**Background**

We sell small flying toys from our own web shop and need a palm-sized quadcopter for beginners indoors. It ships by parcel. Most returns of such toys follow the first crash, a dead cell or damage in transit, so it has to take knocks and be easy to put right at home.

**Goals**

- Holds its height when the sticks are released, lands on one button, and steers relative to the pilot whichever way it points.
- Hovers for at least 5 minutes per charge, on one built-in 3.7 V rechargeable cell, at about 5 W.
- Can still climb on a nearly empty cell (3.5 V).
- Drifting level into a flat wall must not bring the propellers into contact with it.
- Survives a 1.5 m fall onto a wooden floor. Anything that comes off can be pushed back on.
- Worn propellers can be replaced at home.
- Front and rear can be told apart in flight.

**Constraints**

- No more than 85 x 85 mm in plan and 30 mm high, ready to fly.
- No more than 20 g.
- Works with our existing 2.4 GHz remote.
- Charges within 2 hours from our existing 5 V USB lead, which ends in a 2.0 x 0.6 mm DC plug with a 10 mm barrel.
- Toy safety rules apply: the cell must not be reachable without a tool.
- Dry indoor use, 10 to 35 °C.
- 200,000 a year.
- Factory cost of the aircraft, without remote, lead and packing: USD 6 at most.

Materials, processes and suppliers are open.

## Design

## What 20 g and 5 minutes ask for

Five minutes at 5 W is 0.42 Wh, or 113 mAh at 3.7 V. With 85 % of the cell usable, that needs 133 mAh. I take a 150 mAh pouch, 14 x 20 x 8.5 mm with its protection strip, at 4.2 g. Four 1.4 g motors add 5.6 g. I estimate 17 g in all; a cautious budget by piece comes to 18 g, so I size thrust on 18 g.

The fall is worth 0.018 x 9.81 x 1.5 = 0.26 J. It can land on any corner.

## Propellers against the 85 mm limit

With 2 mm between discs and 1 mm outside them, the width is twice the diameter plus 4 mm. At equal efficiency, hover power goes with 1/diameter.

| Choice | Taken | Alternative | Why it loses |
|---|---|---|---|
| Propeller | 35 mm, 74 mm wide | 45 mm | 94 mm wide |
| | | 40 mm | 84 mm wide, only 1 mm of margin; 14 % more motor torque for the same thrust |
| | | 30 mm | 4.8 W x 35/30 = 5.6 W |
| Motor position | Beside the cell, at the corners | On top of the cell bay | 0.95 + 8.5 + 2.2 + 12 + 7.8 = 31.5 mm high before ground clearance |
| Drive | Brushed, direct | Brushless | Four three-phase controllers instead of four MOSFETs, against USD 6 |
| Guarding | Four corner loops | Full rings | About 0.9 g more |
| Structure | Two shells | Circuit board as frame | Falls load the solder joints, and the cell still needs a cover |

## Thrust from a 6 mm motor

The motor is a 6 x 12 mm coreless type with a 0.8 mm shaft, 0.63 mN m/A and 1.9 ohm. At full throttle four draw 2.1 A through 0.22 ohm, so a 3.7 V cell sags to 3.24 V. Speed is then (3.24 - 0.52 x 1.9) / 0.00063 = 3,570 rad/s, about 34,000 rpm.

I estimate 26.5 g of thrust there and 24 g at 3.5 V, less a tenth for the body under the discs. On the weak cell that is 24 x 0.9 / 18 = 1.2 times the weight.

Torque goes with thrust, so a hover takes at most 0.52 x 0.63 x 20 / 26.5 = 0.25 mN m per motor, friction included. At 3.7 V a stalled motor draws about 1.7 A and gives 1.7 x 0.63 = 1.1 mN m (0.8 on a weak cell). At the can's 3 mm radius that is about 0.4 N, which three crush ribs in the cup resist. Two sintered bushes carry the shaft; the blades run 5.3 mm above the upper one. The cell is rated 25C, 3.75 A, against about 2.5 A at full throttle on a full cell.

## Shells that hold the motors

The shells part on a flat seam 10 mm above the floor. Each motor stands on a ledge in the lower shell, and a lip in the upper shell closes over it with 0.2 mm of play, so a motor up to 0.2 mm too long can't hold the shells apart.

A latch at each arm's end ties the shells together beside the motor. Its legs are 0.95 mm thick, free for 4.7 mm, and spring 0.3 mm: 3 x 0.95 x 0.3 / (2 x 4.7²) = 1.9 % strain. Snap fits in ABS are commonly held to about 2 %, so how many openings the legs stand is to be tested; if they crack, the lug must catch less. Latches alone could be opened by hand, so two 1.4 x 8 screws from below also hold the shells and clamp the board.

## Cell, board and plug in one stack

The cell lies in the belly between two foam pads, with the board on top. Each gap is 1.1 mm and each pad 1.5 mm, so both are squeezed by 27 %. If the cell swells by 10 % (0.85 mm), 1.35 mm is left for the two pads, or 1.25 where the 0.1 mm pull tab lies.

The board follows the shells' cross shape. A 1.7 mm and a 1.1 mm pin locate it, and the thick pin enters only one boss, so board and upper shell fit one way round. On the other two arms the screws' bosses pass through 3.3 mm holes, and ribs above and below clamp the board; a quarter turn out, its switch and charging socket would land on the cell.

Height hold needs a barometer; open-cell foam shields it from gusts. An inertial sensor closes the attitude loop, so the motors need no encoders. Blue lights in front and red at the rear shine through the white lower shell.

The charging socket hangs under the board, mouth down. It takes 7.5 mm of the 10 mm barrel, so the plug's grip stays outside the belly.

## Guards that give way

The discs reach 36 mm from the centre and the guards 37 mm, so a flat wall meets the guards first. Each guard plugs in by one tongue whose detent has a 34° back. A hard pull frees it instead of breaking it; I estimate 20 N. One moulding serves all four corners.

## Making 200,000 without slides

At this volume moulds pay for themselves. To hold the cost, every moulded piece leaves a plain two-part mould: latch windows and flank notches are formed by steel closing on steel, with the notches leaning 3°.

| Piece | Count | Material | Process |
|---|---|---|---|
| Lower shell | 1 | ABS, white | Injection moulding |
| Upper shell | 1 | ABS, glossy black | Injection moulding, polished cavity |
| Guard | 4 | PP | Injection moulding |
| Orange and white propellers | 2 + 2 | PP | Injection moulding, two mirrored moulds |
| Flight board | 1 | FR4, 0.8 mm | Two layers, etched, placed and reflowed |
| Cell pads, barometer foam | 2 + 1 | Foam | Die cutting |
| Pull tab | 1 | PET film | Die cutting |
| Motors, cell, plug and socket, barometer, switch, charging socket, screws | | | Bought |

ABS gives the shells stiffness and gloss. PP bends in a crash where a stiffer plastic would crack. Colour tells the buyer which way a propeller turns: orange anticlockwise, white clockwise.

## Leads, assembly and repair

Eight 0.5 mm motor leads turn up through a channel in each cup and lie on open pads on top of the board. The cell's two 0.7 mm leads rise through a notch in the board's edge to a plug. A 31 mm quarter-wave antenna curls under the crown.

1. Push the motors into their cups.
2. Stick in the lower pad, the pull tab, the cell and the upper pad.
3. Lower the finished board onto its pins and solder the motor leads with the board dead.
4. Plug in the cell and check each motor's direction.
5. Stick the barometer foam into the upper shell, press the shell down and drive the screws.
6. Snap in the guards and press on the propellers, with each motor supported through its open cup.

For service, the propellers come off first, as they can't pass the upper shell's collars; then two screws and four latches give access to the cell's plug. The cell itself lies under the board, which the soldered leads still tie to the motors. For a new cell, the motors pull up out of their cups and lift off with the board; a pull tab, stuck to the cell's underside and folded down at its rear end, then lifts the cell off the pad, so that nobody pries at the pouch.

## Check against the brief

- **Size:** met, 74 x 74 x 24 mm.
- **Mass:** met by estimate, 17 g; the cautious budget of 18 g also holds.
- **3.7 V, 5 W hover:** 3.7 x 1.3 = 4.8 W by estimate; to be tested.
- **5 minutes:** 5.7 estimated; to be tested.
- **Climb at 3.5 V:** 1.2 times the weight estimated; to be tested. 
- **Height hold, landing, steering, remote:** sensors and radio are listed, though only the barometer is chosen and modelled; to be tested with the firmware. The radio must speak the remote's protocol, which the web shop has yet to give.
- **Flat wall:** not shown yet. Level, the guards stand 1 mm proud of the discs, but how far they give in a knock is to be worked out and tested; if it is more than that, they must become stiffer or reach further. The blades run above the guards, so beyond about 11° of tilt they touch first.
- **1.5 m fall:** to be tested, and with it whether guards and propellers that come off push back on unharmed.
- **Dead cell, parcel:** a new cell needs no soldering, but whether buyers can draw out four motors without harm is to be tested, as are drops in the packing, which isn't designed yet.
- **Propeller change:** to be tested. A 2 mm grip on the shaft may need about 34 N, so the hub grips only the last 1 mm; that halves the force to 17 N, still an adult's job. Pushing on needs the motor supported from below, clear of its leads; pulling off draws the winding against the lower bush. A tight hub holds 17 x 0.4 = 6.8 mN m, six times the stall torque; a loose one, or PP that has crept, holds less, so the hold is to be tested after storage and several changes.
- **Front and rear:** blue and red lights, specified but not modelled, mark them; how clearly they show through the shell in a bright room is to be tested.
- **Charging:** the plug fits. 150 mAh at 150 mA is an hour plus the taper; to be tested. The aircraft must be lifted or turned over to plug in.
- **Cell behind a tool:** met as assembled, by the two screws; after falls, and for the other toy safety rules, to be tested. Plastic needs full thread of twice the diameter, 2.8 mm. Without the 1.1 mm point and 0.2 mm of lead-in, bosses that ended on top of the board would give 2.75 - 1.1 - 0.2 = 1.45 mm. So they pass through the board onto the screw posts, which gives 4.1 - 1.1 - 0.2 = 2.8 mm. Stripping torque still needs a test.
- **Dry rooms, 10 to 35 °C:** to be tested. The open motor cups rely on dry air, and a cold cell sags more, which eats into the climb margin.
- **200,000 a year:** moulding and die cutting suit it, but cavities, cycle times and the soldering of 1.6 million motor leads a year are still to be worked out.
- **USD 6:** not costed. Brushed motors, moulds without slides and one guard for all corners serve it, but quotes for every piece and the assembly time must be added up before moulds are ordered.

Another weakness: apart from the cell's own short-circuit protection, there is no fuse or current sensor. Even at 3.7 V a stalled motor can draw 1.7 A and heat at 1.7² x 1.9 = 5.5 W, so the firmware must see the sag or the lost attitude and stop it. As a failed MOSFET would defeat that, the controller can also cut the whole board off from the cell. The switch starts the board by a pulse through a capacitor, and the controller then holds the main MOSFET on through the switch, so switching off still cuts everything; once the controller lets go, the board stays dead until the switch is turned off and on again. Whether it can tell one stalled motor by the sag alone is to be tested; if not, the board needs a current sensor.

design.py (build123d, millimetres) builds the pieces and their assembly, and ends with product, the parts list, where each made piece names the folder of its shop programs. Its other words: bodies: what moves as one, the first standing still; joins: how the copies of a body hold; joints: a tree, each at 0 in the pose drawn; holds_by: the pair that keeps a setting, or hand, or load; stops: copies that meet at the end of a range; cables: drawn only; order: each copy with the way it comes from, and how far; show: about six seconds of the product at work; yearly: how many are made in a year; spec: the ratings, loads, sizes and flows of such a product; drives: what moves each axis; balances: it walks, flies, swims or balances.

FILE: design.py
"""Nano quadcopter: two latched and screwed shells, four coreless motors, four propellers, four guards, one flight board and a pouch cell."""

import functools
import math

from build123d import *


# Layout
ENVELOPE, HEIGHT = 74, 24
MOTOR_PITCH = 37
MOTOR_RADIUS = MOTOR_PITCH / math.sqrt(2)
ARMS = (45, 135, 225, 315)
BLADE_ANGLES = (122, 44, 126, 63)
SPINS = (1, -1, 1, -1)  # 1 is anticlockwise, seen from above
SEAM = 10
WALL = 0.95
DRAFT = 1
LEAD_IN = 0.3
ROOT_R = 0.25  # inside corners

# Body: four round scoops leave the waist and the arms
WAIST, SCOOP_R, SCOOP_LEAN = 11.8, 18.8, 3
ARM_END = 24
CROWN_TOP, CROWN_R, CROWN_BLEND = 19.6, 56, 2.3
BELLY_BLEND = 1.2
# height, half width in x, half width in y, fullness (2 is an ellipse)
BELLY = [(0.9, 7.4, 9.3, 5.5), (1.2, 8.3, 10.2, 5.6), (1.9, 9.25, 11.05, 5.7), (3.2, 10.45, 11.9, 4.9), (4.6, 12.1, 13.1, 3.6),
         (5.8, 14.4, 14.9, 2.7), (6.9, 17.2, 17.2, 2.2), (7.65, 19.9, 19.9, 2), (8.05, 22.1, 22.1, 2), (8.3, ARM_END, ARM_END, 2)]
BELLY_ROOM = [(1.85, 7.4, 9.3, 5.7), (2.1, 8.0, 9.8, 5.9), (2.7, 8.75, 10.45, 6), (3.9, 9.75, 11.2, 5.1), (5.4, 11.6, 12.6, 3.7),
              (6.7, 14.1, 14.5, 2.7), (7.8, 16.9, 16.9, 2.2), (8.55, 19.6, 19.6, 2), (9, 22, 22, 2), (9.25, 23.8, 23.8, 2)]
BELLY_GATE_D, BELLY_DIMPLE = 1, 0.3  # the pin gate in the middle of the belly is trimmed to a dimple

# Motor: standard 0612 coreless size, 6 x 12 with a 0.8 shaft
MOTOR_D, MOTOR_L, SHAFT_D, SHAFT_OUT = 6, 12, 0.8, 5.5
CAN_WALL, TUBE_D, BUSH_D, BUSH_L = 0.2, 1.9, 1.6, 1.2
MAGNET_D, MAGNET_Z, MAGNET_L = 4.4, 3.2, 7.4
END_CAP_H, THRUST_Z, COMMUTATOR_D, WINDING_T, AIR_GAP = 0.9, 0.5, 1.4, 0.3, 0.15
MOTOR_SEAT, MOTOR_PLAY = 4.2, 0.2  # end play under the collar's lip, so that a long motor cannot hold the latch open
MOTOR_TOP = MOTOR_SEAT + MOTOR_L
LIP = MOTOR_TOP + MOTOR_PLAY

# Pods; their own +x points away from the body
POD_R, SHOULDER = 4.7, 14.8
COLLAR_R, COLLAR_HOLE_R = 3.7, 2.35
COLLAR_TOP = LIP + WALL
RIM_H = 0.8  # the rim round the collar's top steps in, to leave the mould
PAD_R, PAD_ANGLE, PAD_FOOT, PAD_BLEND = 5.95, 80, 98, 0.7
POD_FLAT = 4.55  # a flat band runs up each side, above the peg
HORN_T, HORN_OUT, HORN_TOP, HORN_PLAY = 1, 1.1, COLLAR_TOP - 0.4, 0.2
CUP_R, CUP_BOTTOM, RING_BOTTOM, RING_CHAMFER = 4.1, 2.3, 7.9, 0.6
SLOT_ANGLE, PEG_W, PEG_T, PEG_OUT = 24, 2.2, 1.25, 0.1
PEGS = (-90, 0, 90)
BORE_R, LEDGE_R = 3.05, 2.3
CRUSH_ANGLE, CRUSH, CRUSH_TOP = 16, 0.05, 9  # ribs without draft keep the can from turning; ledge and lip shut it in
CHANNEL_W, CHANNEL_END, DUCT_W = 1.4, 3.6, 3.5  # way for the motor leads

# Latch: a lug on the upper shell in a loop on the lower shell
LOOP_IN, LOOP_T, LOOP_TOP, LOOP_CORNER = PAD_R + 0.1, 0.95, 12.35, 0.9
LOOP_OUT = LOOP_IN + LOOP_T
LOOP_ANGLE, WINDOW_ANGLE, LUG_ANGLE, LUG_H, LUG_RAMP, BARB = 62, 37, 32, 1.25, 0.5, 0.3
LOOP_FOOT, LOOP_ROOT, LATCH_PLAY = 5.6, 6.65, 0.1  # the legs stand free of the ring for 4.7, and spring over the lug at 1.9 % strain

# Guard: one moulding for all four corners, sized to the envelope
GUARD_BAR, GUARD_H, GUARD_EDGE = 1.5, 2.4, 0.4
GUARD_CORNER_R, GUARD_CORNER_ANGLE = 3.2, 13
GUARD_CORNER_AT = ((ENVELOPE - MOTOR_PITCH) / 2 - GUARD_CORNER_R) / math.cos(math.radians(45 - GUARD_CORNER_ANGLE))
GUARD_ROOT_R, GUARD_ROOT_ANGLE, GUARD_ROOT_END = 3.9, 33.5, 5.7
# One curved tongue, as wide as the root, plugs into a socket in the pad and takes the knocks
TONGUE_T, TONGUE_TIP_T, TONGUE_L, TONGUE_NECK, TONGUE_ANGLE = 1.1, 0.55, 4.7, 1.1, 60
TONGUE_PLAY, TONGUE_RIB_ANGLES, TONGUE_CRUSH = 0.12, (-18, 18), 0.04  # two crush ribs take up the play
DETENT, DETENT_AT, DETENT_RAMP = 0.4, 3.3, 0.6  # its back slopes 34 degrees, so the guard pulls off unharmed
TONGUE_LEDGE = SHOULDER - DETENT_AT

# Propeller; z = 0 is the underside of its hub
PROP_D = 35
HUB_Z, BLADE_Z = LIP + 0.4, 21.5
HUB_D, CAP_D, CAP_H, CAP_EDGE = 3.1, 3.6, 3.7, 1.2
HUB_BORE, HUB_GRIP, HUB_GUIDE = 0.75, 1, 0.85  # the bore grips the shaft's last 1 mm and only guides the rest
GATE_D, DIMPLE_D, DIMPLE_DEPTH = 0.5, 0.9, 0.1
PLANFORM = [(1, 1.15), (4, 1.9), (7.5, 2.55), (11, 2.7), (14.5, 2.3), (16.6, 1.35)]  # radius, half chord
# radius, half chord before trimming, blade angle, greatest thickness; the least that the shop moulds in PP
BLADE = [(0.8, 1.2, 28, 0.75), (4, 2, 25.5, 0.75), (7.5, 2.65, 22.5, 0.75), (11, 2.8, 19, 0.75), (14.5, 2.45, 16, 0.75), (17.7, 1.25, 13, 0.7)]
AEROFOIL = [(-1, 0.3), (-0.7, 0.8), (-0.3, 1), (0.4, 1), (0.8, 0.95), (1, 0.6)]  # place on the chord from the trailing edge, share of the thickness
SHEET_HALF, CAMBER = 3.2, 0.3

# Cell and its bay
CELL = (14, 20, 8.5)  # over all: an 851418 pouch and 2 mm of protection strip under the tape at its -y end
CELL_EDGE, CELL_X, CELL_PLAY = 1, -1.2, 0.2
CELL_PAD, FOAM_CORNER = (11, 16, 1.5), 0.6
TAB_W, TAB_T, TAB_UNDER, TAB_TAIL = 6, 0.1, 8, 5  # the film tab that lifts the cell off its lower pad
CELL_GAP = 1.1  # under and over the cell, filled by foam: 1.6 of give in all, for 0.85 of swelling
FLOOR = BELLY_ROOM[0][0]
CELL_Z = FLOOR + CELL_GAP
PARTITIONS = ((1, 13, 11), (-1, 11, 8))  # a flat wall along each side of the pouch: side, length, height of its top

# Board and its seats
BOARD_T, BOARD_Z, BOARD_PLAY, BOARD_TIP = 0.8, CELL_Z + CELL[2] + CELL_GAP, 0.35, 20.4
BOARD_TOP = BOARD_Z + BOARD_T
POST_AT, POST_D, PIN_H, PIN_PLAY, BOSS_WALL = 15, 2.3, 2.4, 0.2, 0.9
PINS = {45: 1.7, 225: 1.1}  # arm: diameter; the thick pin enters one boss only, and so keys the upper shell, and the board against a half turn; switch and charging socket stop a quarter turn
BOSS_FLOOR = 16.6  # the bosses are cored up to the crown's wall
SCREW_ARMS, SCREW_D, SCREW_L, SCREW_HEAD = (135, 315), 1.4, 8, (2.7, 1.15)  # a tool is needed to reach the cell
SCREW_PILOT, SCREW_HOLE, SCREW_WELL, SCREW_SEAT = 1.1, 1.6, 3, BOSS_FLOOR - 0.5 - SCREW_L
SCREW_BOSS_Z = SCREW_SEAT + SCREW_L - 4.1  # the screws' bosses pass through the board onto their posts, for 2.8 of full thread
BOSS_PASS, BOARD_RIB = SCREW_PILOT + 2 * BOSS_WALL + 0.4, (4.6, 0.6)  # the board's hole for such a boss; ribs beside it clamp the board from above and below
MOTOR_PAD_AT, MOTOR_PAD_PITCH = 18.9, 1.25
ANTENNA_AT = (4.4, 8.7)
BAROMETER_AT, BAROMETER, BAROMETER_FOAM = (5.3, -2.4), (2, 2.5, 0.95), (3.5, 3.5, 2)
FOAM_SQUEEZE, FOAM_BOSS_D, FOAM_BOSS_BORE = 0.6, 3.3, 1.5  # the foam sticks to a boss in the crown, so no glue lies on the sensor's vent
FOAM_Z = BOARD_TOP + BAROMETER[2] - FOAM_SQUEEZE
MOTOR_LEAD_D, CELL_LEAD_D, ANTENNA_D = 0.5, 0.7, 0.5

# The cell's lead comes up through a notch in the board's edge and plugs in from above: Molex Pico-EZmate 78171 and 78172, two pins
CELL_SOCKET_AT, CELL_SOCKET, CELL_PLUG, CELL_PITCH = (-5.85, 1.1), (4.5, 4.2, 1.45), (4, 3.2, 1.25), 1.2
CELL_SOCKET_FLOOR, CELL_PLUG_KEY, CELL_PLUG_BARB = 0.3, 0.5, 0.3
LEAD_NOTCH_X, LEAD_NOTCH_W = -9.1, 2.6

# Switch and charging socket hang under the board, and reach down to two notches in the flank
SWITCH_AT, SWITCH = (9, 2.3), (3, 7, 3.5)
SWITCH_PITCH, SWITCH_TRAVEL, KNOB, KNOB_L = 2, 2, 1.3, 7
SOCKET_AT, SOCKET, SOCKET_PITCH = (9.1, -4), (3.2, 4.2, 9.5), 2
SOCKET_BORE, SOCKET_PIN, SOCKET_DEPTH = 2.1, 0.5, 7.5  # takes the standard 2.0 x 0.6 DC plug, whose 10 mm barrel leaves its grip outside the belly
TAIL_D, TAIL_L, TAIL_DRILL = 0.4, 1.6, 0.6
NOTCH_X, NOTCH_R, SHUT_OFF = 7.8, 0.8, 3  # the notches lean, as steel shuts on steel there
SWITCH_NOTCH, SOCKET_NOTCH = (4, 5.9), (4.7, 6.4)  # width at its top, height of its top

UP = (Align.CENTER, Align.CENTER, Align.MIN)
DOWN = (Align.CENTER, Align.CENTER, Align.MAX)


def lean(height, angle=DRAFT):
    return height * math.tan(math.radians(angle))


def polar(radius, angle):
    return Vector(radius, 0).rotate(Axis.Z, angle)


def pods():
    return PolarLocations(MOTOR_RADIUS, len(ARMS), ARMS[0])


def post(arm):
    return Location(polar(POST_AT, arm), arm)


def board_hole(arm):
    return PINS[arm] + PIN_PLAY if arm in PINS else BOSS_PASS


def boss_foot(arm):
    return BOARD_TOP if arm in PINS else SCREW_BOSS_Z


def scoop_axes():
    return PolarLocations(WAIST + SCOOP_R, len(ARMS))


def turned(outline, rounds=(), angle=360):
    """A solid of revolution about z from (radius, height) corners, centred on +x if it is a sector; rounds lists (corner's index, radius)."""
    with BuildPart() as body:
        with BuildSketch(Plane.XZ.rotated((0, 0, -angle / 2))) as section:
            Polygon(*outline, align=None)
            for index, radius in rounds:
                fillet(section.vertices().sort_by_distance((*outline[index], 0))[0], radius)
        revolve(axis=Axis.Z, revolution_arc=angle)
    return body.part


def wedge(angle, start, rise):
    """A radial wedge about +x, of that angle at height start, whose two flanks close in with the draft as it rises or falls."""
    with BuildPart() as body:
        with BuildSketch(Plane.XY.offset(start)):
            Polygon((0, 0), polar(2 * POD_R, -angle / 2), polar(2 * POD_R, angle / 2), align=None)
        extrude(amount=rise, taper=DRAFT)
    return body.part


def scoop_edges(body, skin):
    return [edge for side in body.faces().filter_by(GeomType.CONE) for edge in side.edges() if edge in skin.edges()]


@functools.cache
def crown(inset=0):
    """The body above the seam. With an inset it is the room inside, and reaches below the seam."""
    bottom = SEAM - inset
    with BuildPart() as body:
        with Locations((0, 0, bottom)):
            Cylinder(ARM_END, HEIGHT - SEAM, align=UP)
        with Locations((0, 0, CROWN_TOP - CROWN_R)):
            Sphere(CROWN_R - inset, rotation=(0, 90, 0), mode=Mode.INTERSECT)
        with Locations((0, 0, SEAM - 2)), scoop_axes():
            Cone(SCOOP_R + inset - lean(2, SCOOP_LEAN), SCOOP_R + inset + lean(SEAM + 2, SCOOP_LEAN), SEAM + 4, align=UP, mode=Mode.SUBTRACT)
        fillet(scoop_edges(body, body.faces().filter_by(GeomType.SPHERE)[0]), CROWN_BLEND - inset)
    return body.part


def oval(half_x, half_y, fullness, count=32):
    ways = [polar(1, k * 360 / count) for k in range(count)]
    reach = [(abs(w.X) ** fullness + abs(w.Y) ** fullness) ** (-1 / fullness) for w in ways]
    return Edge.make_spline([Vector(half_x * r * w.X, half_y * r * w.Y) for r, w in zip(reach, ways)], periodic=True, parameters=list(range(count + 1)))


@functools.cache
def belly(share=0):
    """The body below the seam. Share 1 is the room inside, which reaches above the seam; 0.5 the middle of the wall."""
    inset, top = share * WALL, SEAM + share
    rows = [[a + share * (b - a) for a, b in zip(outer, inner)] for outer, inner in zip(BELLY, BELLY_ROOM)]
    with BuildPart() as body:
        for height, *size in rows:
            with BuildSketch(Plane.XY.offset(height)):
                make_face(oval(*size))
        loft()
        extrude(body.faces().sort_by(Axis.Z)[-1], top - rows[-1][0])
        with scoop_axes():
            Cone(SCOOP_R + inset + lean(SEAM, SCOOP_LEAN), SCOOP_R + inset - lean(4, SCOOP_LEAN), SEAM + 4, align=UP, mode=Mode.SUBTRACT)
        if share in (0, 1):
            fillet(scoop_edges(body, body.faces().filter_by(GeomType.BSPLINE).sort_by(SortBy.AREA)[-1]), BELLY_BLEND - inset)
    return body.part


def guard_side():
    """The guard's straight flank on +y: from the root's corner to where it meets the round corner."""
    root, centre = polar(GUARD_ROOT_R, GUARD_ROOT_ANGLE), polar(GUARD_CORNER_AT, GUARD_CORNER_ANGLE)
    way = centre - root
    angle = math.degrees(math.atan2(way.Y, way.X) + math.asin(GUARD_CORNER_R / way.length))
    return root, centre + polar(GUARD_CORNER_R, angle + 90), angle


def tongue():
    """The guard's plug: full at the neck, then thinner and narrower toward the tip, with a detent on its hollow side."""
    inner, outer, slim, crest = GUARD_ROOT_R, GUARD_ROOT_R + TONGUE_T, GUARD_ROOT_R + TONGUE_TIP_T, -DETENT_AT - DETENT_RAMP
    ridge, wide = outer + TONGUE_PLAY + TONGUE_CRUSH, outer * math.sin(math.radians(TONGUE_ANGLE / 2))
    blade = turned([(inner, GUARD_EDGE), (inner, -DETENT_AT), (inner - DETENT, crest), (inner - DETENT, crest - 0.2), (inner, -TONGUE_L), (slim - LEAD_IN, -TONGUE_L),
                    (slim, crest - 0.2), (outer - lean(TONGUE_NECK), -TONGUE_NECK), (outer, -0.15), (outer + 0.15, 0), (outer + 0.15, GUARD_EDGE)], angle=TONGUE_ANGLE)
    rib = turned([(slim, 0), (slim, -2 * TONGUE_NECK), (ridge - lean(TONGUE_NECK), -TONGUE_NECK), (ridge, 0)], angle=7)
    with BuildPart() as plug:
        add(blade)
        with BuildSketch(Plane.YZ):
            Polygon((-wide, GUARD_H), (-wide, -TONGUE_NECK), (1 - wide, -TONGUE_L), (wide - 1, -TONGUE_L), (wide, -TONGUE_NECK), (wide, GUARD_H), align=None)
        extrude(amount=PAD_R, mode=Mode.INTERSECT)
        with Locations(*[Rot(0, 0, angle) for angle in TONGUE_RIB_ANGLES]):
            add(rib)
    return plug.part


def behind_guard(height):
    """A point on the drafted face that the guard's root and tongue lean on."""
    return GUARD_ROOT_R - lean(height - TONGUE_LEDGE, DRAFT * 0.55), height


def tongue_socket():
    """Through the pad, with a lead-in at its mouth. Below the ledge it opens into the motor's bore, and takes the detent."""
    outer, throat, below = GUARD_ROOT_R + TONGUE_T + TONGUE_PLAY, GUARD_ROOT_R + TONGUE_TIP_T + DETENT + TONGUE_PLAY, SEAM - 0.1
    return turned([behind_guard(SHOULDER), behind_guard(TONGUE_LEDGE), (MOTOR_D / 2, TONGUE_LEDGE), (MOTOR_D / 2, below), (throat + lean(TONGUE_LEDGE - below), below),
                   (throat, TONGUE_LEDGE), (outer - lean(TONGUE_NECK), SHOULDER - TONGUE_NECK), (outer, SHOULDER - 0.2), (outer + 0.2, SHOULDER)], angle=TONGUE_ANGLE + 2 * math.degrees(TONGUE_PLAY / POD_R))


def between_flats():
    """A slab whose two faces trim a pod's sides, and lean in from the seam both ways."""
    half = POD_FLAT - lean(SEAM)
    with BuildPart() as slab:
        with BuildSketch(Plane.YZ):
            Polygon((half, 0), (POD_FLAT, SEAM), (half, 2 * SEAM), (-half, 2 * SEAM), (-POD_FLAT, SEAM), (-half, 0), align=None)
        extrude(amount=2 * POD_R, both=True)
    return slab.part


def upper_pod():
    """Barrel that swells into the pad under the guard, stepped collar with its rim, the latch lug and the two horns that flank the guard."""
    lug_r, lug_top, lug_in = LOOP_IN + BARB, SEAM + LUG_H, PAD_R - 0.6
    root, _, flank = guard_side()
    flats, rim_z = between_flats(), COLLAR_TOP - RIM_H
    with BuildPart() as pod:
        with BuildSketch(Plane.XY.offset(SEAM)) as outline:
            with BuildLine():
                pad = CenterArc((0, 0), PAD_R, -PAD_ANGLE / 2, PAD_ANGLE)
                barrel = CenterArc((0, 0), POD_R, PAD_FOOT / 2, 360 - PAD_FOOT)
                Line(pad @ 1, barrel @ 0)
                Line(barrel @ 1, pad @ 0)
            make_face()
            fillet(outline.vertices(), PAD_BLEND)
        extrude(amount=SHOULDER - SEAM)
        draft(pod.faces().filter_by(Plane.XY, reverse=True), Plane.XY.offset(SEAM), DRAFT * 0.6)
        fillet(pod.edges().group_by(Axis.Z)[-1], 0.15)
        add(flats, mode=Mode.INTERSECT)
        add(turned([(0, SHOULDER), behind_guard(SHOULDER), behind_guard(rim_z), (COLLAR_R, rim_z), (COLLAR_R - lean(RIM_H), COLLAR_TOP), (0, COLLAR_TOP)], [(4, 0.3)]))
        add(turned([(lug_in, SEAM - LUG_RAMP), (LOOP_IN - 0.1, SEAM - LUG_RAMP), (lug_r, SEAM + 0.2), (lug_r, lug_top), (lug_in, lug_top)], angle=LUG_ANGLE))
        with BuildSketch(Plane.XY.offset(SHOULDER - 0.3)):
            tip = root + polar(HORN_OUT, flank) + polar(HORN_T / 2 + HORN_PLAY, flank + 90)
            with Locations(Location(tip, flank), Location((tip.X, -tip.Y), -flank)):
                SlotOverall(3, HORN_T, align=(Align.MAX, Align.CENTER))
        extrude(amount=HORN_TOP - SHOULDER + 0.3, taper=DRAFT)
    return pod.part


def upper_pod_room():
    """Bore for the motor, hole for the hub and the socket for the guard's tongue."""
    mouth, socket = BORE_R + lean(LIP - SEAM, DRAFT * 0.55), tongue_socket()
    with BuildPart() as room:
        add(turned([(0, SEAM - 0.1), (mouth + LEAD_IN + 0.1, SEAM - 0.1), (mouth, SEAM + LEAD_IN), (BORE_R, LIP), (COLLAR_HOLE_R, LIP),
                    (COLLAR_HOLE_R, COLLAR_TOP - 0.15), (COLLAR_HOLE_R + LEAD_IN, COLLAR_TOP + 0.15), (0, COLLAR_TOP + 0.15)], [(3, ROOT_R)]))
        add(socket)
    return room.part


def boss_bore(diameter, foot):
    return turned([(0, foot - 0.1), (diameter / 2 + LEAD_IN, foot - 0.1), (diameter / 2, foot + 0.2),
                   (diameter / 2 - lean(BOSS_FLOOR - foot, 0.6), BOSS_FLOOR), (0, BOSS_FLOOR)])


@functools.cache
def make_upper_shell():
    face, taper = FOAM_Z + BAROMETER_FOAM[2], lean(CROWN_TOP - FOAM_Z)
    foam_boss = Pos(BAROMETER_AT) * turned([(FOAM_BOSS_BORE / 2, face), (FOAM_BOSS_D / 2, face), (FOAM_BOSS_D / 2 + taper / 2, CROWN_TOP), (FOAM_BOSS_BORE / 2 - taper / 2, CROWN_TOP)])
    bores = {arm: board_hole(arm) if arm in PINS else SCREW_PILOT for arm in ARMS}
    with BuildPart() as room:
        add(crown(WALL))
        for arm, bore in bores.items():
            with Locations(post(arm) * Pos(0, 0, boss_foot(arm))):
                Cone(bore / 2 + BOSS_WALL, bore / 2 + BOSS_WALL + lean(SEAM, 0.6), SEAM, align=UP, mode=Mode.SUBTRACT)
            fillet(room.edges(Select.NEW), ROOT_R)
        add(foam_boss, mode=Mode.SUBTRACT)
        with BuildSketch(Plane.XY.offset(BOARD_TOP)):
            with Locations(*[post(arm) for arm in SCREW_ARMS]):
                Rectangle(*BOARD_RIB)
        extrude(amount=SEAM, taper=-DRAFT * 0.6, mode=Mode.SUBTRACT)
    pod, pod_room = upper_pod(), upper_pod_room()
    with BuildPart() as shell:
        add(crown())
        with pods():
            add(pod)
        add(room.part, mode=Mode.SUBTRACT)
        with pods():
            add(pod_room, mode=Mode.SUBTRACT)
        add([post(arm) * boss_bore(bore, boss_foot(arm)) for arm, bore in bores.items()], mode=Mode.SUBTRACT)
    return shell.part


def latch_window():
    """The way up through the latch, which leaves its two legs and the bar that holds the lug."""
    bottom, top = LOOP_FOOT - 0.4, SEAM + LUG_H + LATCH_PLAY
    with BuildPart() as window:
        add(wedge(WINDOW_ANGLE, bottom, top - bottom))
        Cone(POD_R - lean(SEAM), POD_R + lean(2), SEAM + 2, align=UP, mode=Mode.SUBTRACT)
    return window.part


def lower_pod():
    """Ring, cup, three peg feet, the duct for the leads and the latch loop."""
    cup_top, flats = RING_BOTTOM - RING_CHAMFER, between_flats()
    with BuildPart() as flanks:
        add(wedge(LOOP_ANGLE, SEAM, 1 - SEAM))
        with Locations((0, 0, SEAM)):
            Cylinder(2 * POD_R, SEAM, align=UP)
    with BuildPart() as latch:
        add(turned([(CUP_R - 0.5, LOOP_FOOT), (LOOP_IN, LOOP_FOOT), (LOOP_OUT - lean(2), LOOP_ROOT - 0.1), (LOOP_OUT, SEAM), (LOOP_OUT - lean(2), LOOP_TOP),
                    (LOOP_IN, LOOP_TOP), (LOOP_IN - lean(3), LOOP_ROOT), (POD_R + lean(2), LOOP_ROOT), (POD_R, SEAM), (CUP_R - 0.5, SEAM)], [(6, 0.45), (7, 0.45)], LOOP_ANGLE))
        fillet(latch.edges().group_by(Axis.Z)[-1].filter_by(GeomType.LINE), LOOP_CORNER)
        with Locations((0, 0, LOOP_TOP - 2 * LEAD_IN)):
            Cone(LOOP_IN - LEAD_IN, LOOP_IN + 2 * LEAD_IN, 3 * LEAD_IN, align=UP, mode=Mode.SUBTRACT)
        add(flanks.part, mode=Mode.INTERSECT)
        add(latch_window(), mode=Mode.SUBTRACT)
    with BuildPart() as pod:
        add(turned([(0, CUP_BOTTOM), (CUP_R - lean(cup_top - CUP_BOTTOM), CUP_BOTTOM), (CUP_R, cup_top), (POD_FLAT - 0.15, RING_BOTTOM),
                    (POD_R - lean(SEAM - RING_BOTTOM), RING_BOTTOM), (POD_R, SEAM), (0, SEAM)]))
        add(flats, mode=Mode.INTERSECT)
        add(latch.part)
        with BuildSketch(Plane.XY.offset(RING_BOTTOM + 0.2)):
            for angle in PEGS:
                with Locations(Location(polar(CUP_R + PEG_OUT, angle), angle)):
                    RectangleRounded(PEG_T, PEG_W, 0.55, align=(Align.MAX, Align.CENTER))
        extrude(amount=-RING_BOTTOM - 0.2, taper=DRAFT)
        fillet(pod.edges().group_by(Axis.Z)[0], 0.38)
        with BuildSketch(Plane.XY.offset(SEAM - 1)):
            with Locations((-POD_R + 0.1, 0)):
                RectangleRounded(2.4, DUCT_W, 1.1, align=(Align.MIN, Align.CENTER))
        extrude(amount=CUP_BOTTOM - SEAM + 1, taper=DRAFT)
    return pod.part


def lower_pod_room():
    """Motor bore with three crush ribs and a ledge, the open bottom, four slots and the channel for the leads."""
    ledge, mouth = MOTOR_SEAT - WALL, BORE_R + lean(SEAM - MOTOR_SEAT)
    rib_r = MOTOR_D / 2 - CRUSH
    rib = turned([(rib_r, MOTOR_SEAT), (CUP_R, MOTOR_SEAT), (CUP_R, SEAM - 0.4), (mouth + 0.1, SEAM - 0.4), (rib_r, CRUSH_TOP)], angle=CRUSH_ANGLE)
    slot = wedge(SLOT_ANGLE, CUP_BOTTOM - 0.5, MOTOR_SEAT - CUP_BOTTOM + 0.5)
    with BuildPart() as room:
        add(turned([(0, -1), (BORE_R + lean(ledge + 1), -1), (BORE_R, ledge), (LEDGE_R, ledge), (LEDGE_R, MOTOR_SEAT), (BORE_R, MOTOR_SEAT),
                    (mouth, SEAM - LEAD_IN), (mouth + LEAD_IN + 0.1, SEAM + 0.1), (0, SEAM + 0.1)], [(2, ROOT_R)]))
        with PolarLocations(0, 3):
            add(rib, mode=Mode.SUBTRACT)
        with PolarLocations(0, 4, 45):
            add(slot)
        with BuildSketch(Plane.XY.offset(CUP_BOTTOM - 0.5)):
            with Locations((-CHANNEL_END, 0)):
                Rectangle(CHANNEL_END - 1, CHANNEL_W, align=(Align.MIN, Align.CENTER))
        extrude(amount=SEAM - CUP_BOTTOM + 0.6, taper=-DRAFT)
    return room.part


def notches():
    """Openings in the flank for the switch's knob and the charging socket."""
    with BuildPart() as cut:
        with BuildSketch(Plane.YZ.offset(NOTCH_X)) as arches:
            for (_, y), (width, top) in ((SWITCH_AT, SWITCH_NOTCH), (SOCKET_AT, SOCKET_NOTCH)):
                with Locations((y, 0)):
                    Trapezoid(width + 2 * lean(top, SHUT_OFF), top, 90 - SHUT_OFF, align=(Align.CENTER, Align.MIN))
            fillet([corner for corner in arches.vertices() if corner.Y > 0], NOTCH_R)
        extrude(amount=WAIST + 2 - NOTCH_X)
        with BuildSketch(Plane.XZ):
            Polygon((NOTCH_X, 0), (NOTCH_X + lean(SEAM, SHUT_OFF), SEAM), (NOTCH_X, SEAM), align=None)
        extrude(amount=WAIST, both=True, mode=Mode.SUBTRACT)
    return cut.part


def screw_post():
    """A wide foot round the well for the screw's head, tied to both walls of the arm, a slim post up to the boss and two ribs up to the board."""
    foot, slim, step = SCREW_WELL / 2 + WALL, SCREW_HOLE / 2 + WALL + 0.05, SCREW_SEAT + 1
    with BuildPart() as body:
        add(turned([(0, 0), (foot + lean(step, 0.6), 0), (foot, step), (slim + lean(SCREW_BOSS_Z - step), step), (slim, SCREW_BOSS_Z), (0, SCREW_BOSS_Z)], [(3, ROOT_R)]))
        with BuildSketch(Plane.XY.offset(step)):
            Rectangle(2.4, 4 * foot)
        extrude(amount=-step, taper=-DRAFT)
        with BuildSketch(Plane.XY.offset(BOARD_Z)):
            Rectangle(*BOARD_RIB)
            Rectangle(BOSS_PASS, WALL, mode=Mode.SUBTRACT)
        extrude(amount=step - BOARD_Z - 0.5, taper=-DRAFT)
    return body.part


def screw_way():
    return turned([(0, 0), (SCREW_WELL / 2 + lean(SCREW_SEAT, 0.6), 0), (SCREW_WELL / 2, SCREW_SEAT), (SCREW_HOLE / 2 + 0.15, SCREW_SEAT), (SCREW_HOLE / 2, SCREW_SEAT + 0.15),
                   (SCREW_HOLE / 2 + lean(BOARD_Z - SCREW_SEAT, 0.6), BOARD_Z), (0, BOARD_Z)])


def pin(diameter):
    top = BOARD_Z + PIN_H
    return turned([(0, BOARD_Z), (diameter / 2, BOARD_Z), (diameter / 2 - lean(2), top - LEAD_IN), (diameter / 2 - 0.15, top), (0, top)])


@functools.cache
def make_lower_shell():
    pod, pod_room, skin = lower_pod(), lower_pod_room(), belly()
    with BuildPart() as fittings:
        for arm in PINS:
            with Locations(post(arm)):
                Cone(POST_D / 2 + lean(BOARD_Z, 0.6), POST_D / 2, BOARD_Z, align=UP)
        add([post(arm) * screw_post() for arm in SCREW_ARMS])
        for side, length, top in PARTITIONS:
            with BuildSketch(Plane.XY.offset(top)):
                with Locations((CELL_X + side * (CELL[0] / 2 + CELL_PLAY + 0.1 + WALL / 2), 0)):
                    RectangleRounded(WALL, length, 0.4)
            wall = extrude(amount=-top, taper=-DRAFT * 0.55)
            fillet(fittings.faces().sort_by_distance(wall.faces().sort_by(Axis.Z)[-1].center())[0].edges(), LEAD_IN)
    with BuildPart() as room:
        add(belly(1))
        add(fittings.part, mode=Mode.SUBTRACT)
    with BuildPart() as shell:
        add(skin)
        with pods():
            add(pod)
        add(room.part, mode=Mode.SUBTRACT)
        add(fittings.part & Pos(0, 0, SEAM) * Box(ENVELOPE, ENVELOPE, HEIGHT, align=UP, mode=Mode.PRIVATE))
        with pods():
            add(pod_room, mode=Mode.SUBTRACT)
        add([notches(), *(post(arm) * screw_way() for arm in SCREW_ARMS)], mode=Mode.SUBTRACT)
        add([post(arm) * pin(diameter) for arm, diameter in PINS.items()])
        with Locations((0, 0, BELLY[0][0])):
            Cone(BELLY_GATE_D / 2, 0.05, BELLY_DIMPLE, align=UP, mode=Mode.SUBTRACT)
    return shell.part


@functools.cache
def make_guard():
    """z = 0 is the face that lies on the pod's shoulder; the origin is on the rotor's axis."""
    root, corner, flank = guard_side()
    centre, inward = polar(GUARD_CORNER_AT, GUARD_CORNER_ANGLE), polar(GUARD_BAR, flank - 90)
    eye = root + inward + polar((GUARD_ROOT_END - (root + inward).X) / math.cos(math.radians(flank)), flank)
    plug = tongue()
    with BuildPart() as guard:
        with BuildSketch():
            for start, end, radius, mode in ((root, corner, GUARD_CORNER_R, Mode.ADD), (eye, corner + inward, GUARD_CORNER_R - GUARD_BAR, Mode.SUBTRACT)):
                front = centre + polar(radius, GUARD_CORNER_ANGLE)
                with BuildLine():
                    Line(start, end)
                    RadiusArc(end, front, radius)
                    mirror(about=Plane.XZ)
                    ThreePointArc(front, (front.length, 0), (front.X, -front.Y))
                    ThreePointArc(start, (start.length, 0), (start.X, -start.Y))
                make_face(mode=mode)
        extrude(amount=GUARD_H)
        rims = guard.edges().group_by(Axis.Z)[0] + guard.edges().group_by(Axis.Z)[-1]
        fillet([edge for edge in rims if edge.center().X > GUARD_ROOT_END + 1], GUARD_EDGE)
        add(plug)
    return guard.part


def blade_line(half_chord, angle, thickness=0):
    """A blade's section from trailing to leading edge: its top, or its underside if thickness is negative, or its middle."""
    rise = thickness / 2 / math.cos(math.radians(angle))
    points = [(place * half_chord, share * rise) for place, share in AEROFOIL]
    return [(y, BLADE_Z - HUB_Z + lean(y, angle) + CAMBER * (0.5 - (y / SHEET_HALF) ** 2) + z) for y, z in points]


def blade():
    """One blade along +x that leads toward +y: twisted, cambered aerofoil sections, lofted and trimmed to the planform."""
    with BuildPart() as body:
        for radius, half_chord, angle, thickness in BLADE:
            top, under = blade_line(half_chord, angle, thickness), blade_line(half_chord, angle, -thickness)
            with BuildSketch(Plane.YZ.offset(radius)):
                with BuildLine():
                    Spline(top)
                    Line(top[-1], under[-1])
                    Spline(under[::-1])
                    Line(under[0], top[0])
                make_face()
        loft()
        with BuildSketch():
            with BuildLine():
                edge = Spline(*PLANFORM, (PROP_D / 2, 0), *[(x, -y) for x, y in PLANFORM[::-1]])
                Line(edge @ 1, edge @ 0)
            make_face()
        extrude(amount=HEIGHT - HUB_Z, mode=Mode.INTERSECT)
    return body.part


@functools.cache
def make_orange_propeller():
    """Turns anticlockwise, seen from above. The bore is a press fit on the standard 0.8 motor shaft."""
    top, bore_top, wing = HEIGHT - HUB_Z, MOTOR_TOP + SHAFT_OUT - HUB_Z, blade()
    with BuildPart() as propeller:
        add(turned([(HUB_GUIDE / 2 + LEAD_IN, 0), (HUB_D / 2 - lean(top - CAP_H), 0), (HUB_D / 2, top - CAP_H - 0.2), (CAP_D / 2, top - CAP_H), (CAP_D / 2, top), (0, top),
                    (0, bore_top), (HUB_BORE / 2, bore_top), (HUB_BORE / 2, bore_top - HUB_GRIP), (HUB_GUIDE / 2, bore_top - HUB_GRIP - 0.2), (HUB_GUIDE / 2, LEAD_IN)], [(4, CAP_EDGE)]))
        with PolarLocations(0, 2):
            add(wing)
        with Locations((0, 0, top)):
            Cylinder(DIMPLE_D / 2, DIMPLE_DEPTH, align=DOWN, mode=Mode.SUBTRACT)
    return propeller.part


@functools.cache
def make_white_propeller():
    """Turns clockwise, seen from above."""
    other_hand = make_orange_propeller()
    with BuildPart() as propeller:
        mirror(other_hand, about=Plane.XZ)
    return propeller.part


def motor_pads(arm):
    return [Vector(MOTOR_PAD_AT, side * MOTOR_PAD_PITCH / 2).rotate(Axis.Z, arm) for side in (1, -1)]


def switch_tails():
    return [Vector(0, k * SWITCH_PITCH) for k in (-1, 0, 1)]


def socket_tails():
    return [Vector(0, k * SOCKET_PITCH / 2) for k in (-1, 1)]


def board_outline():
    with BuildSketch() as outline:
        Circle(BOARD_TIP)
        with scoop_axes():
            Circle(SCOOP_R + WALL + BOARD_PLAY, mode=Mode.SUBTRACT)
        with Locations((LEAD_NOTCH_X, CELL_SOCKET_AT[1])):
            Rectangle(WAIST, LEAD_NOTCH_W, align=(Align.MAX, Align.CENTER), mode=Mode.SUBTRACT)
        fillet(outline.vertices(), 0.6)
        for arm in ARMS:
            with Locations(post(arm)):
                Circle(board_hole(arm) / 2, mode=Mode.SUBTRACT)
    return outline.sketch


@functools.cache
def make_flight_board():
    outline = board_outline()
    with BuildPart() as board:
        extrude(outline, BOARD_T)
        with Locations(*[tail + SWITCH_AT for tail in switch_tails()], *[tail + SOCKET_AT for tail in socket_tails()]):
            Hole(TAIL_DRILL / 2)
    return board.part


def foam(size):
    with BuildPart() as pad:
        with BuildSketch():
            RectangleRounded(size[0], size[1], FOAM_CORNER)
        extrude(amount=size[2])
    return pad.part


def make_cell_pad():
    return foam(CELL_PAD)


def make_pull_tab():
    """Film between the lower pad and the cell, up the cell's rear end and folded back down; z = 0 is its underside."""
    end, top = CELL[1] / 2 + 0.1, CELL[2] + 0.8
    with BuildPart() as tab:
        with BuildSketch(Plane.YZ):
            Polygon((end - TAB_UNDER, 0), (end + TAB_T, 0), (end + TAB_T, top - TAB_T), (end + 3 * TAB_T, top - TAB_T), (end + 3 * TAB_T, top - TAB_TAIL),
                    (end + 4 * TAB_T, top - TAB_TAIL), (end + 4 * TAB_T, top), (end, top), (end, TAB_T), (end - TAB_UNDER, TAB_T), align=None)
        extrude(amount=TAB_W / 2, both=True)
    return tab.part


def make_barometer_foam():
    return foam(BAROMETER_FOAM)


def make_barometer():
    """Standard 2 x 2.5 LGA package: a steel lid with its vent."""
    with BuildPart() as chip:
        Box(*BAROMETER, align=UP)
        with Locations((0.4, 0.6, BAROMETER[2])):
            Hole(0.15, 0.2)
    return chip.part


def make_cell():
    with BuildPart() as cell:
        Box(*CELL, align=UP)
        fillet(cell.edges(), CELL_EDGE)
    return cell.part


def make_motor_can():
    """Drawn steel can with the central tube that carries the magnet and both bushes; z = 0 is its open end."""
    inner, roof = MOTOR_D / 2 - CAN_WALL, MOTOR_L - 0.3
    return turned([(inner, 0), (MOTOR_D / 2, 0), (MOTOR_D / 2, MOTOR_L), (BUSH_D / 2, MOTOR_L), (BUSH_D / 2, MAGNET_Z), (TUBE_D / 2, MAGNET_Z),
                   (TUBE_D / 2, roof), (inner, roof)], [(2, 0.3)])


def sleeve(bore, outside, length):
    with BuildPart() as body:
        Cylinder(outside / 2, length, align=UP)
        Hole(bore / 2)
    return body.part


def make_motor_magnet():
    return sleeve(TUBE_D, MAGNET_D, MAGNET_L)


def make_motor_bush():
    return sleeve(SHAFT_D + 0.03, BUSH_D, BUSH_L)


def make_motor_end_cap():
    """Plastic cap with the shaft's thrust face, two posts and the two wire brushes that lie on the commutator."""
    inner, brush_d, brush_z = MOTOR_D / 2 - CAN_WALL, 0.3, END_CAP_H + 0.7
    with BuildPart() as cap:
        add(turned([(0, 0), (inner, 0), (inner, END_CAP_H), (BUSH_D / 2, END_CAP_H), (BUSH_D / 2, THRUST_Z), (0, THRUST_Z)]))
        with PolarLocations(0, 2), Locations((0, (COMMUTATOR_D + brush_d) / 2 + 0.01, 0)):
            with Locations((1.9, 0, END_CAP_H)):
                Box(0.8, 0.8, 1.1, align=UP)
            with Locations((0.6, 0, brush_z)):
                Box(2.6, brush_d, brush_d)
    return cap.part


def make_motor_shaft():
    """Ground shaft with its commutator; z = 0 is the open end of the can."""
    tip, foot = MOTOR_L + SHAFT_OUT, MAGNET_Z - 0.8
    return turned([(0, THRUST_Z), (SHAFT_D / 2, THRUST_Z), (SHAFT_D / 2, END_CAP_H + 0.2), (COMMUTATOR_D / 2, END_CAP_H + 0.2), (COMMUTATOR_D / 2, foot),
                   (SHAFT_D / 2, foot), (SHAFT_D / 2, tip), (0, tip)], [(6, 0.15)])


def make_motor_winding():
    """Self-supporting copper cup that turns between magnet and can."""
    inner, foot, floor, rim = MAGNET_D / 2 + AIR_GAP, MAGNET_Z - 0.8, MAGNET_Z - 0.1, MOTOR_L - 0.8
    return turned([(SHAFT_D / 2, foot), (inner + WINDING_T, foot), (inner + WINDING_T, rim), (inner, rim), (inner, floor - 0.2), (BUSH_D / 2, floor - 0.2),
                   (BUSH_D / 2, floor), (SHAFT_D / 2, floor)], [(1, 0.3)])


def make_switch_case():
    """z = 0 is the face on the board's underside."""
    with BuildPart() as case:
        Box(*SWITCH, align=DOWN)
        with Locations((0, 0, 0.4 - SWITCH[2])):
            Box(SWITCH[0] - 0.8, 3 + SWITCH_TRAVEL, 1.6, align=UP, mode=Mode.SUBTRACT)
            Box(KNOB + 0.1, KNOB + SWITCH_TRAVEL + 0.1, 1, align=DOWN, mode=Mode.SUBTRACT)
        with Locations(*switch_tails()):
            Cylinder(TAIL_D / 2, TAIL_L, align=UP)
    return case.part


def make_switch_slider():
    with BuildPart() as slider:
        with Locations((0, 0, 0.45 - SWITCH[2])):
            Box(SWITCH[0] - 0.9, 3, 1.5, align=UP)
            Box(KNOB, KNOB, KNOB_L + 0.45, align=DOWN)
    return slider.part


def make_charging_socket():
    """z = 0 is the face on the board's underside; the mouth looks down, round the centre pin."""
    mouth, floor = -SOCKET[2], SOCKET_DEPTH - SOCKET[2]
    bore = turned([(0, mouth), (SOCKET_BORE / 2 + 0.2, mouth), (SOCKET_BORE / 2, mouth + 0.2), (SOCKET_BORE / 2, floor), (SOCKET_PIN / 2, floor), (SOCKET_PIN / 2, mouth + 1), (0, mouth + 1)])
    with BuildPart() as socket:
        Box(*SOCKET, align=DOWN)
        fillet(socket.edges().filter_by(Axis.Z), 0.5)
        add(bore, mode=Mode.SUBTRACT)
        with Locations(*socket_tails()):
            Cylinder(TAIL_D / 2, TAIL_L, align=UP)
    return socket.part


def make_cell_plug():
    """The leads leave at x = 0; one cut corner keys it, and a barb on each side clicks into the socket's wall."""
    length, width, _ = CELL_PLUG
    with BuildPart() as plug:
        Box(*CELL_PLUG, align=(Align.MIN, Align.CENTER, Align.MIN))
        chamfer(plug.edges().filter_by(Axis.Z).group_by(Axis.X)[-1].sort_by(Axis.Y)[0], CELL_PLUG_KEY)
        with BuildSketch(Plane.YZ.offset(length / 4)):
            Polygon((-width / 2, 0), (width / 2, 0), (width / 2 + CELL_PLUG_BARB, 0.5), (width / 2, 0.7), (-width / 2, 0.7), (-width / 2 - CELL_PLUG_BARB, 0.5), align=None)
        extrude(amount=length / 4)
    return plug.part


def make_cell_socket():
    """A tray on the board's top, open above and toward the leads."""
    plug = make_cell_plug()
    with BuildPart() as socket:
        Box(*CELL_SOCKET, align=UP)
        with Locations((-CELL_SOCKET[0] / 2, 0, CELL_SOCKET_FLOOR)):
            add(plug, mode=Mode.SUBTRACT)
    return socket.part


def make_screw():
    """Standard pan-head screw for plastics; z = 0 is the face that bears."""
    (head_d, head_h), point = SCREW_HEAD, 0.8 * SCREW_D
    with BuildPart() as screw:
        add(turned([(0, -SCREW_L), (0.15, -SCREW_L), (SCREW_D / 2, point - SCREW_L), (SCREW_D / 2, 0), (head_d / 2, 0), (head_d / 2, head_h), (0, head_h)], [(5, 0.5)]))
        with Locations((0, 0, head_h)), PolarLocations(0, 2, angular_range=180):
            Box(1.5, 0.35, 0.7, align=DOWN, mode=Mode.SUBTRACT)
    return screw.part


def on_pod(arm, height, turn=None):
    return Location(polar(MOTOR_RADIUS, arm) + (0, 0, height), arm if turn is None else turn)

CELL_PLUG_AT = Vector(CELL_SOCKET_AT[0] - CELL_SOCKET[0] / 2, CELL_SOCKET_AT[1], BOARD_TOP + CELL_SOCKET_FLOOR)

if __name__ == "__main__":
    guard, orange, white = make_guard(), make_orange_propeller(), make_white_propeller()
    can, magnet, bush, end_cap = make_motor_can(), make_motor_magnet(), make_motor_bush(), make_motor_end_cap()
    shaft, winding, cell_pad, screw = make_motor_shaft(), make_motor_winding(), make_cell_pad(), make_screw()
    assembly = Compound(children=[
        Location((0, 0, 0)) * make_lower_shell(),  # Lower shell-1
        Location((0, 0, 0)) * make_upper_shell(),  # Upper shell-1
        *[on_pod(arm, SHOULDER) * guard for arm in ARMS],  # Guard
        *[on_pod(arm, HUB_Z, turn) * orange for arm, turn in zip(ARMS[::2], BLADE_ANGLES[::2])],  # Orange propeller
        *[on_pod(arm, HUB_Z, turn) * white for arm, turn in zip(ARMS[1::2], BLADE_ANGLES[1::2])],  # White propeller
        *[on_pod(arm, MOTOR_SEAT) * can for arm in ARMS],  # Motor can
        *[on_pod(arm, MOTOR_SEAT + MAGNET_Z) * magnet for arm in ARMS],  # Motor magnet
        *[on_pod(arm, z) * bush for arm in ARMS for z in (MOTOR_SEAT + MAGNET_Z, MOTOR_TOP - BUSH_L)],  # Motor bush
        *[on_pod(arm, MOTOR_SEAT) * end_cap for arm in ARMS],  # Motor end cap
        *[on_pod(arm, MOTOR_SEAT) * shaft for arm in ARMS],  # Motor shaft
        *[on_pod(arm, MOTOR_SEAT) * winding for arm in ARMS],  # Motor winding
        Location((CELL_X, 0, CELL_Z)) * make_cell(),  # Cell-1
        *[Location((CELL_X, 0, z)) * cell_pad for z in (FLOOR, CELL_Z + CELL[2])],  # Cell pad
        Location((CELL_X, 0, CELL_Z - TAB_T)) * make_pull_tab(),  # Pull tab-1
        Location(CELL_PLUG_AT) * make_cell_plug(),  # Cell plug-1
        Location((*CELL_SOCKET_AT, BOARD_TOP)) * make_cell_socket(),  # Cell socket-1
        Location((0, 0, BOARD_Z)) * make_flight_board(),  # Flight board-1
        Location((*BAROMETER_AT, BOARD_TOP)) * make_barometer(),  # Barometer-1
        Location((*BAROMETER_AT, FOAM_Z)) * make_barometer_foam(),  # Barometer foam-1
        Location((*SWITCH_AT, BOARD_Z)) * make_switch_case(),  # Switch case-1
        Location((SWITCH_AT[0], SWITCH_AT[1] - SWITCH_TRAVEL / 2, BOARD_Z)) * make_switch_slider(),  # Switch slider-1
        Location((*SOCKET_AT, BOARD_Z)) * make_charging_socket(),  # Charging socket-1
        *[post(arm) * Location((0, 0, SCREW_SEAT), (180, 0, 0)) * screw for arm in SCREW_ARMS],  # Screw
    ])


def way(arm, point, direction):
    """A point of a cable, given in a pod's own axes."""
    place = polar(MOTOR_RADIUS, arm) + Vector(point).rotate(Axis.Z, arm)
    return ["frame", list(place), list(Vector(direction).rotate(Axis.Z, arm))]


def motor_lead(arm, side, colour):
    """Out of the end cap, round under the motor, up the channel and over onto its pad on top of the board."""
    rise_x, pad_x, lane, turn_r = MOTOR_LEAD_D / 2 + 0.1 - CHANNEL_END, MOTOR_PAD_AT - MOTOR_RADIUS, side * 0.3, 1.8
    level = BOARD_TOP + MOTOR_LEAD_D / 2
    return {"d": MOTOR_LEAD_D, "finish": f"{colour} plastic", "through": [
        way(arm, (rise_x + 2 * turn_r, lane, MOTOR_SEAT), (0, 0, -1)),
        way(arm, (rise_x + turn_r, lane, MOTOR_SEAT - turn_r), (-1, 0, 0)),
        way(arm, (rise_x, lane, MOTOR_SEAT), (0, 0, 1)),
        way(arm, (rise_x, lane, level - turn_r), (0, 0, 1)),
        way(arm, (rise_x - turn_r, side * 0.4, level), (-1, 0, 0)),
        way(arm, (pad_x, side * MOTOR_PAD_PITCH / 2, level), (-1, 0, 0))]}


def cell_lead(side, height, colour):
    """From under the tape at the cell's sealed end, along its side, up through the board's notch and into the plug."""
    mouth, start_y, bend_r = CELL_PLUG_AT + (0, side * CELL_PITCH / 2, CELL_PLUG[2] / 2), 2.3 - CELL[1] / 2, 3 * CELL_LEAD_D
    x = mouth.X - bend_r
    return {"d": CELL_LEAD_D, "finish": f"{colour} plastic", "through": [
        ["frame", [CELL_X - CELL[0] / 2, start_y, height], [-1, 0, 0]],
        ["frame", [x, start_y + bend_r, height], [0, 1, 0]],
        ["frame", [x, mouth.Y - bend_r, height], [0, 1, 0]],
        ["frame", [x, mouth.Y, height + bend_r], [0, 0, 1]],
        ["frame", [x, mouth.Y, mouth.Z - bend_r], [0, 0, 1]],
        ["frame", list(mouth), [1, 0, 0]]]}


def antenna():
    """A quarter wave for 2.4 GHz, 31 mm, from its pad on top of the board and curled under the crown round the foam's boss."""
    (x, y), bend_r, tail = ANTENNA_AT, 4, 6.5
    level = BOARD_TOP + 3
    return {"d": ANTENNA_D, "finish": "white plastic", "through": [
        ["frame", [x, y, BOARD_TOP + ANTENNA_D / 2], [0, -1, 0]],
        ["frame", [x, y - bend_r, level - 0.6], [0, -1, 0.4]],
        ["frame", [x - bend_r, y - 2 * bend_r, level], [-1, 0, 0]],
        ["frame", [x - 2 * bend_r, y - 3 * bend_r, level], [0, -1, 0]],
        ["frame", [x - bend_r, y - 4 * bend_r, level], [1, 0, 0]],
        ["frame", [x - bend_r + tail, y - 4 * bend_r, level], [1, 0, 0]]]}


ROTORS = range(1, len(ARMS) + 1)
PROPELLERS = ("Orange propeller-1", "White propeller-1", "Orange propeller-2", "White propeller-2")
LEAD_COLOURS = {1: ("white", "black"), -1: ("red", "blue")}
MOTOR = "coreless DC motor 0612, 3.7 V 2 W, 55000 rpm"
SLIDE_SWITCH = "slide switch SPDT 7 x 3 x 3.5 with 7 mm knob and detent, 6 V 0.3 A"
ABOVE = [0, 0, 1]


def motor_parts(n):
    return [f"Motor can-{n}", f"Motor magnet-{n}", f"Motor bush-{2 * n - 1}", f"Motor bush-{2 * n}", f"Motor end cap-{n}", f"Motor shaft-{n}", f"Motor winding-{n}"]


def flight(*gains):
    turns, moves = [0] * len(ARMS), []
    for gain in gains:
        turns = [t + g for t, g in zip(turns, gain)]
        moves.append({"move": {f"rotor {n}": 360 * spin * t for n, spin, t in zip(ROTORS, SPINS, turns)}, "seconds": 1.2, "steady": True})
    return moves


product = {
    "name": "Nano quadcopter",
    "yearly": 200000,
    "pieces": {
        "Lower shell": {"folder": "lower_shell", "material": "ABS", "finish": "white plastic"},
        "Upper shell": {"folder": "upper_shell", "material": "ABS", "finish": "glossy black plastic"},
        "Guard": {"folder": "guard", "material": "PP", "finish": "white plastic"},
        "Orange propeller": {"folder": "orange_propeller", "material": "PP", "finish": "#ff8a24 plastic"},
        "White propeller": {"folder": "white_propeller", "material": "PP", "finish": "white plastic"},
        "Flight board": {"folder": "flight_board", "material": "FR4", "finish": "green"},
        "Cell pad": {"folder": "cell_pad", "material": "foam", "finish": "dark grey foam"},
        "Pull tab": {"folder": "pull_tab", "material": "PET", "finish": "#ff8a24 plastic"},
        "Barometer foam": {"folder": "barometer_foam", "material": "foam", "finish": "black foam"},
        "Motor can": {"bought": MOTOR, "material": "steel", "finish": "nickel", "grams": 0.46},
        "Motor magnet": {"bought": MOTOR, "material": "NdFeB", "finish": "blackened steel", "grams": 0.62},
        "Motor bush": {"bought": MOTOR, "material": "sintered bronze", "finish": "bronze", "grams": 0.01},
        "Motor end cap": {"bought": MOTOR, "material": "PA6", "finish": "#d8c9a0 plastic", "grams": 0.04},
        "Motor shaft": {"bought": MOTOR, "material": "stainless steel 420", "finish": "steel", "grams": 0.07},
        "Motor winding": {"bought": MOTOR, "material": "copper", "finish": "copper", "grams": 0.19},
        "Cell": {"bought": "lithium polymer pouch cell 851418, 3.7 V 150 mAh 25C, with protection circuit, 8.5 x 14 x 20 over all", "finish": "aluminium", "grams": 4.2},
        "Cell plug": {"bought": "Molex Pico-EZmate 78172-0002 plug on the cell's lead, 2 pins at 1.2, 3 A", "material": "PA6", "finish": "black plastic", "grams": 0.03},
        "Cell socket": {"bought": "Molex Pico-EZmate 78171-0002 socket, 2 pins at 1.2, 3 A", "material": "PA6", "finish": "black plastic", "grams": 0.03},
        "Barometer": {"bought": "Bosch BMP280 pressure sensor, LGA 2 x 2.5, 3.0 V", "finish": "steel", "grams": 0.01},
        "Switch case": {"bought": SLIDE_SWITCH, "finish": "steel", "grams": 0.15},
        "Switch slider": {"bought": SLIDE_SWITCH, "finish": "black plastic", "grams": 0.02},
        "Charging socket": {"bought": "DC socket 2.0 x 0.6, upright, 3.2 x 4.2 x 9.5, 12 V 0.5 A", "material": "PA6", "finish": "white plastic", "grams": 0.16},
        "Screw": {"bought": f"TAPPING {SCREW_D}x{SCREW_L}"},
    },
    "bodies": {
        "frame": ["Lower shell-1"],
        **{f"rotor {n}": [f"Motor shaft-{n}", f"Motor winding-{n}", propeller] for n, propeller in zip(ROTORS, PROPELLERS)},
        "knob": ["Switch slider-1"],
    },
    "joins": [
        ["Upper shell-1", "Lower shell-1", "snap"],
        *[[f"Motor can-{n}", "Lower shell-1", "press"] for n in ROTORS],  # on three crush ribs; the collar guides the can's top
        *[[f"Guard-{n}", "Upper shell-1", "snap"] for n in ROTORS],
        *[[propeller, f"Motor shaft-{n}", "press"] for n, propeller in zip(ROTORS, PROPELLERS)],  # 0.05 tight, as on stock propellers of this size
        ["Cell pad-1", "Lower shell-1", "glue"],  # double-sided foam tape holds the cell to the floor
        ["Cell pad-1", "Cell-1", "glue"],
        ["Pull tab-1", "Cell-1", "glue"],  # the film is sticky only where it lies under the cell
        ["Cell pad-2", "Cell-1", "glue"],  # its upper liner stays on; the board squeezes both pads by a quarter
        ["Cell socket-1", "Flight board-1", "solder"],
        ["Cell plug-1", "Cell socket-1", "snap"],
        ["Barometer-1", "Flight board-1", "solder"],
        ["Barometer foam-1", "Upper shell-1", "glue"],
        ["Switch case-1", "Flight board-1", "solder"],
        ["Charging socket-1", "Flight board-1", "solder"],
    ],
    "joints": [
        *[{"name": f"rotor {n}", "type": "hinge", "on": "frame", "moves": f"rotor {n}", "at": list(on_pod(arm, MOTOR_TOP).position), "axis": [0, 0, 1]}
          for n, arm in zip(ROTORS, ARMS)],
        {"name": "power", "type": "slide", "on": "frame", "moves": "knob", "at": [*SWITCH_AT, BOARD_Z - SWITCH[2]], "axis": [0, 1, 0], "range": [0, SWITCH_TRAVEL],
         "holds_by": ["Switch slider-1", "Switch case-1"]},
    ],
    "stops": [{"joint": "power", "at": end, "between": ["Switch slider-1", "Switch case-1"]} for end in (0, SWITCH_TRAVEL)],
    # Direct drive, 0.63 mN m/A and 1.9 ohm, fed through 0.22 ohm of cell, protection, leads and MOSFETs. At full throttle a 3.7 V cell sags to
    # 3.2 V: 34,000 rpm, 0.52 A and 26.5 g of thrust in all (31 g when full, 24 g at 3.5 V), of which the body takes a tenth.
    # Rated is the hover, about 0.2 mN m at 29,500 rpm. Peak is the stall on a weak cell. Speed is without a propeller.
    "drives": [{"joint": f"rotor {n}", "by": [f"Motor can-{n}", f"Motor shaft-{n}"], "rated": 0.0002, "peak": 0.0008, "speed": 55000 * 6, "brake": False} for n in ROTORS],
    "balances": True,  # it flies; at rest it stands on its pegs
    # Rails:
    #   VUSB   5 V, 150 mA, from the USB lead at the charging socket J6 to the charger U6. The red LED D9 beside the socket is lit until the cell is full.
    #   VCELL  3.7 V, 1.3 A in a hover and 2.1 A at full throttle (the cell gives 3.7 A; its protection cuts a short), by the red and black 28 AWG leads and their plug at BT1.
    #   VBAT   VCELL behind the 12 A MOSFET Q5. The slide switch SW1 starts Q5 by a pulse through capacitor C9, and U1 then holds it on through Q6, whose
    #          source is on SW1. SW1 off, or U1 letting go, cuts motors, LEDs and logic together; after U1 lets go, only SW1 off and on starts them again.
    #   +3V0   3.0 V, 60 mA, from the regulator U5 to controller U1, radio U2, inertial sensor U3 and barometer U4, all on the board.
    # Motors 1 to 4: 0.52 A each, 1.7 A stalled, by two 32 AWG leads at J1 to J4, from VBAT to the 5 A MOSFETs Q1 to Q4 (PWM, gate
    # pull-downs R1 to R4, flywheel diodes D1 to D4). U1 sees a stall as 0.2 V of further sag on R7 and R8, or as lost attitude, and stops all four.
    # No brakes and no encoders: the loop closes on U3. The LEDs are blue in front (-y) and red at the rear. The antenna is soldered at J7.
    "cables": [
        *[motor_lead(arm, side, colour) for arm, spin in zip(ARMS, SPINS) for side, colour in zip((spin, -spin), LEAD_COLOURS[spin])],
        cell_lead(-1, 9.6, "red"),
        cell_lead(1, 8.7, "black"),
        antenna(),
    ],
    "order": [
        {"put": ["Lower shell-1"]},
        *[{"put": motor_parts(n), "from": ABOVE, "travel": 12} for n in ROTORS],
        {"put": ["Cell pad-1"], "from": ABOVE, "travel": 16},
        {"put": ["Pull tab-1"], "from": ABOVE, "travel": 16},
        {"put": ["Cell-1"], "from": ABOVE, "travel": 16},  # its lead is laid outward over the rim
        {"put": ["Cell pad-2"], "from": ABOVE, "travel": 8},
        {"group": "board", "steps": [
            {"put": ["Flight board-1"]},
            {"put": ["Barometer-1", "Cell socket-1"], "from": ABOVE, "travel": 5},
            {"put": ["Switch case-1", "Switch slider-1"], "from": [0, 0, -1], "travel": 5},
            {"put": ["Charging socket-1"], "from": [0, 0, -1], "travel": 5}]},
        {"put": ["@board"], "from": ABOVE, "travel": 20},  # the motors' leads are then laid on their open pads and soldered, with the board dead
        {"put": ["Cell plug-1"], "from": ABOVE, "travel": 5},
        {"group": "lid", "steps": [
            {"put": ["Upper shell-1"]},
            {"put": ["Barometer foam-1"], "from": [0, 0, -1], "travel": 6}]},
        {"put": ["@lid"], "from": ABOVE, "travel": 15},
        {"put": ["Screw-1", "Screw-2"], "from": [0, 0, -1], "travel": 18},
        {"put": [f"Guard-{n}" for n in ROTORS], "from": ABOVE, "travel": 8},
        {"put": list(PROPELLERS), "from": ABOVE, "travel": 8},
    ],
    "show": [{"move": {"power": SWITCH_TRAVEL}, "seconds": 0.6}, {"light": True, "seconds": 0.6},
             *flight((3, 3, 3, 3), (5, 5, 3, 3), (3, 5, 5, 3), (5, 3, 5, 3))],
    "spec": {
        "size": [ENVELOPE, ENVELOPE, HEIGHT],
        "grams": 17,
        "volts": 3.7, "watts": 5, "run_hours": 0.095,
    },
}
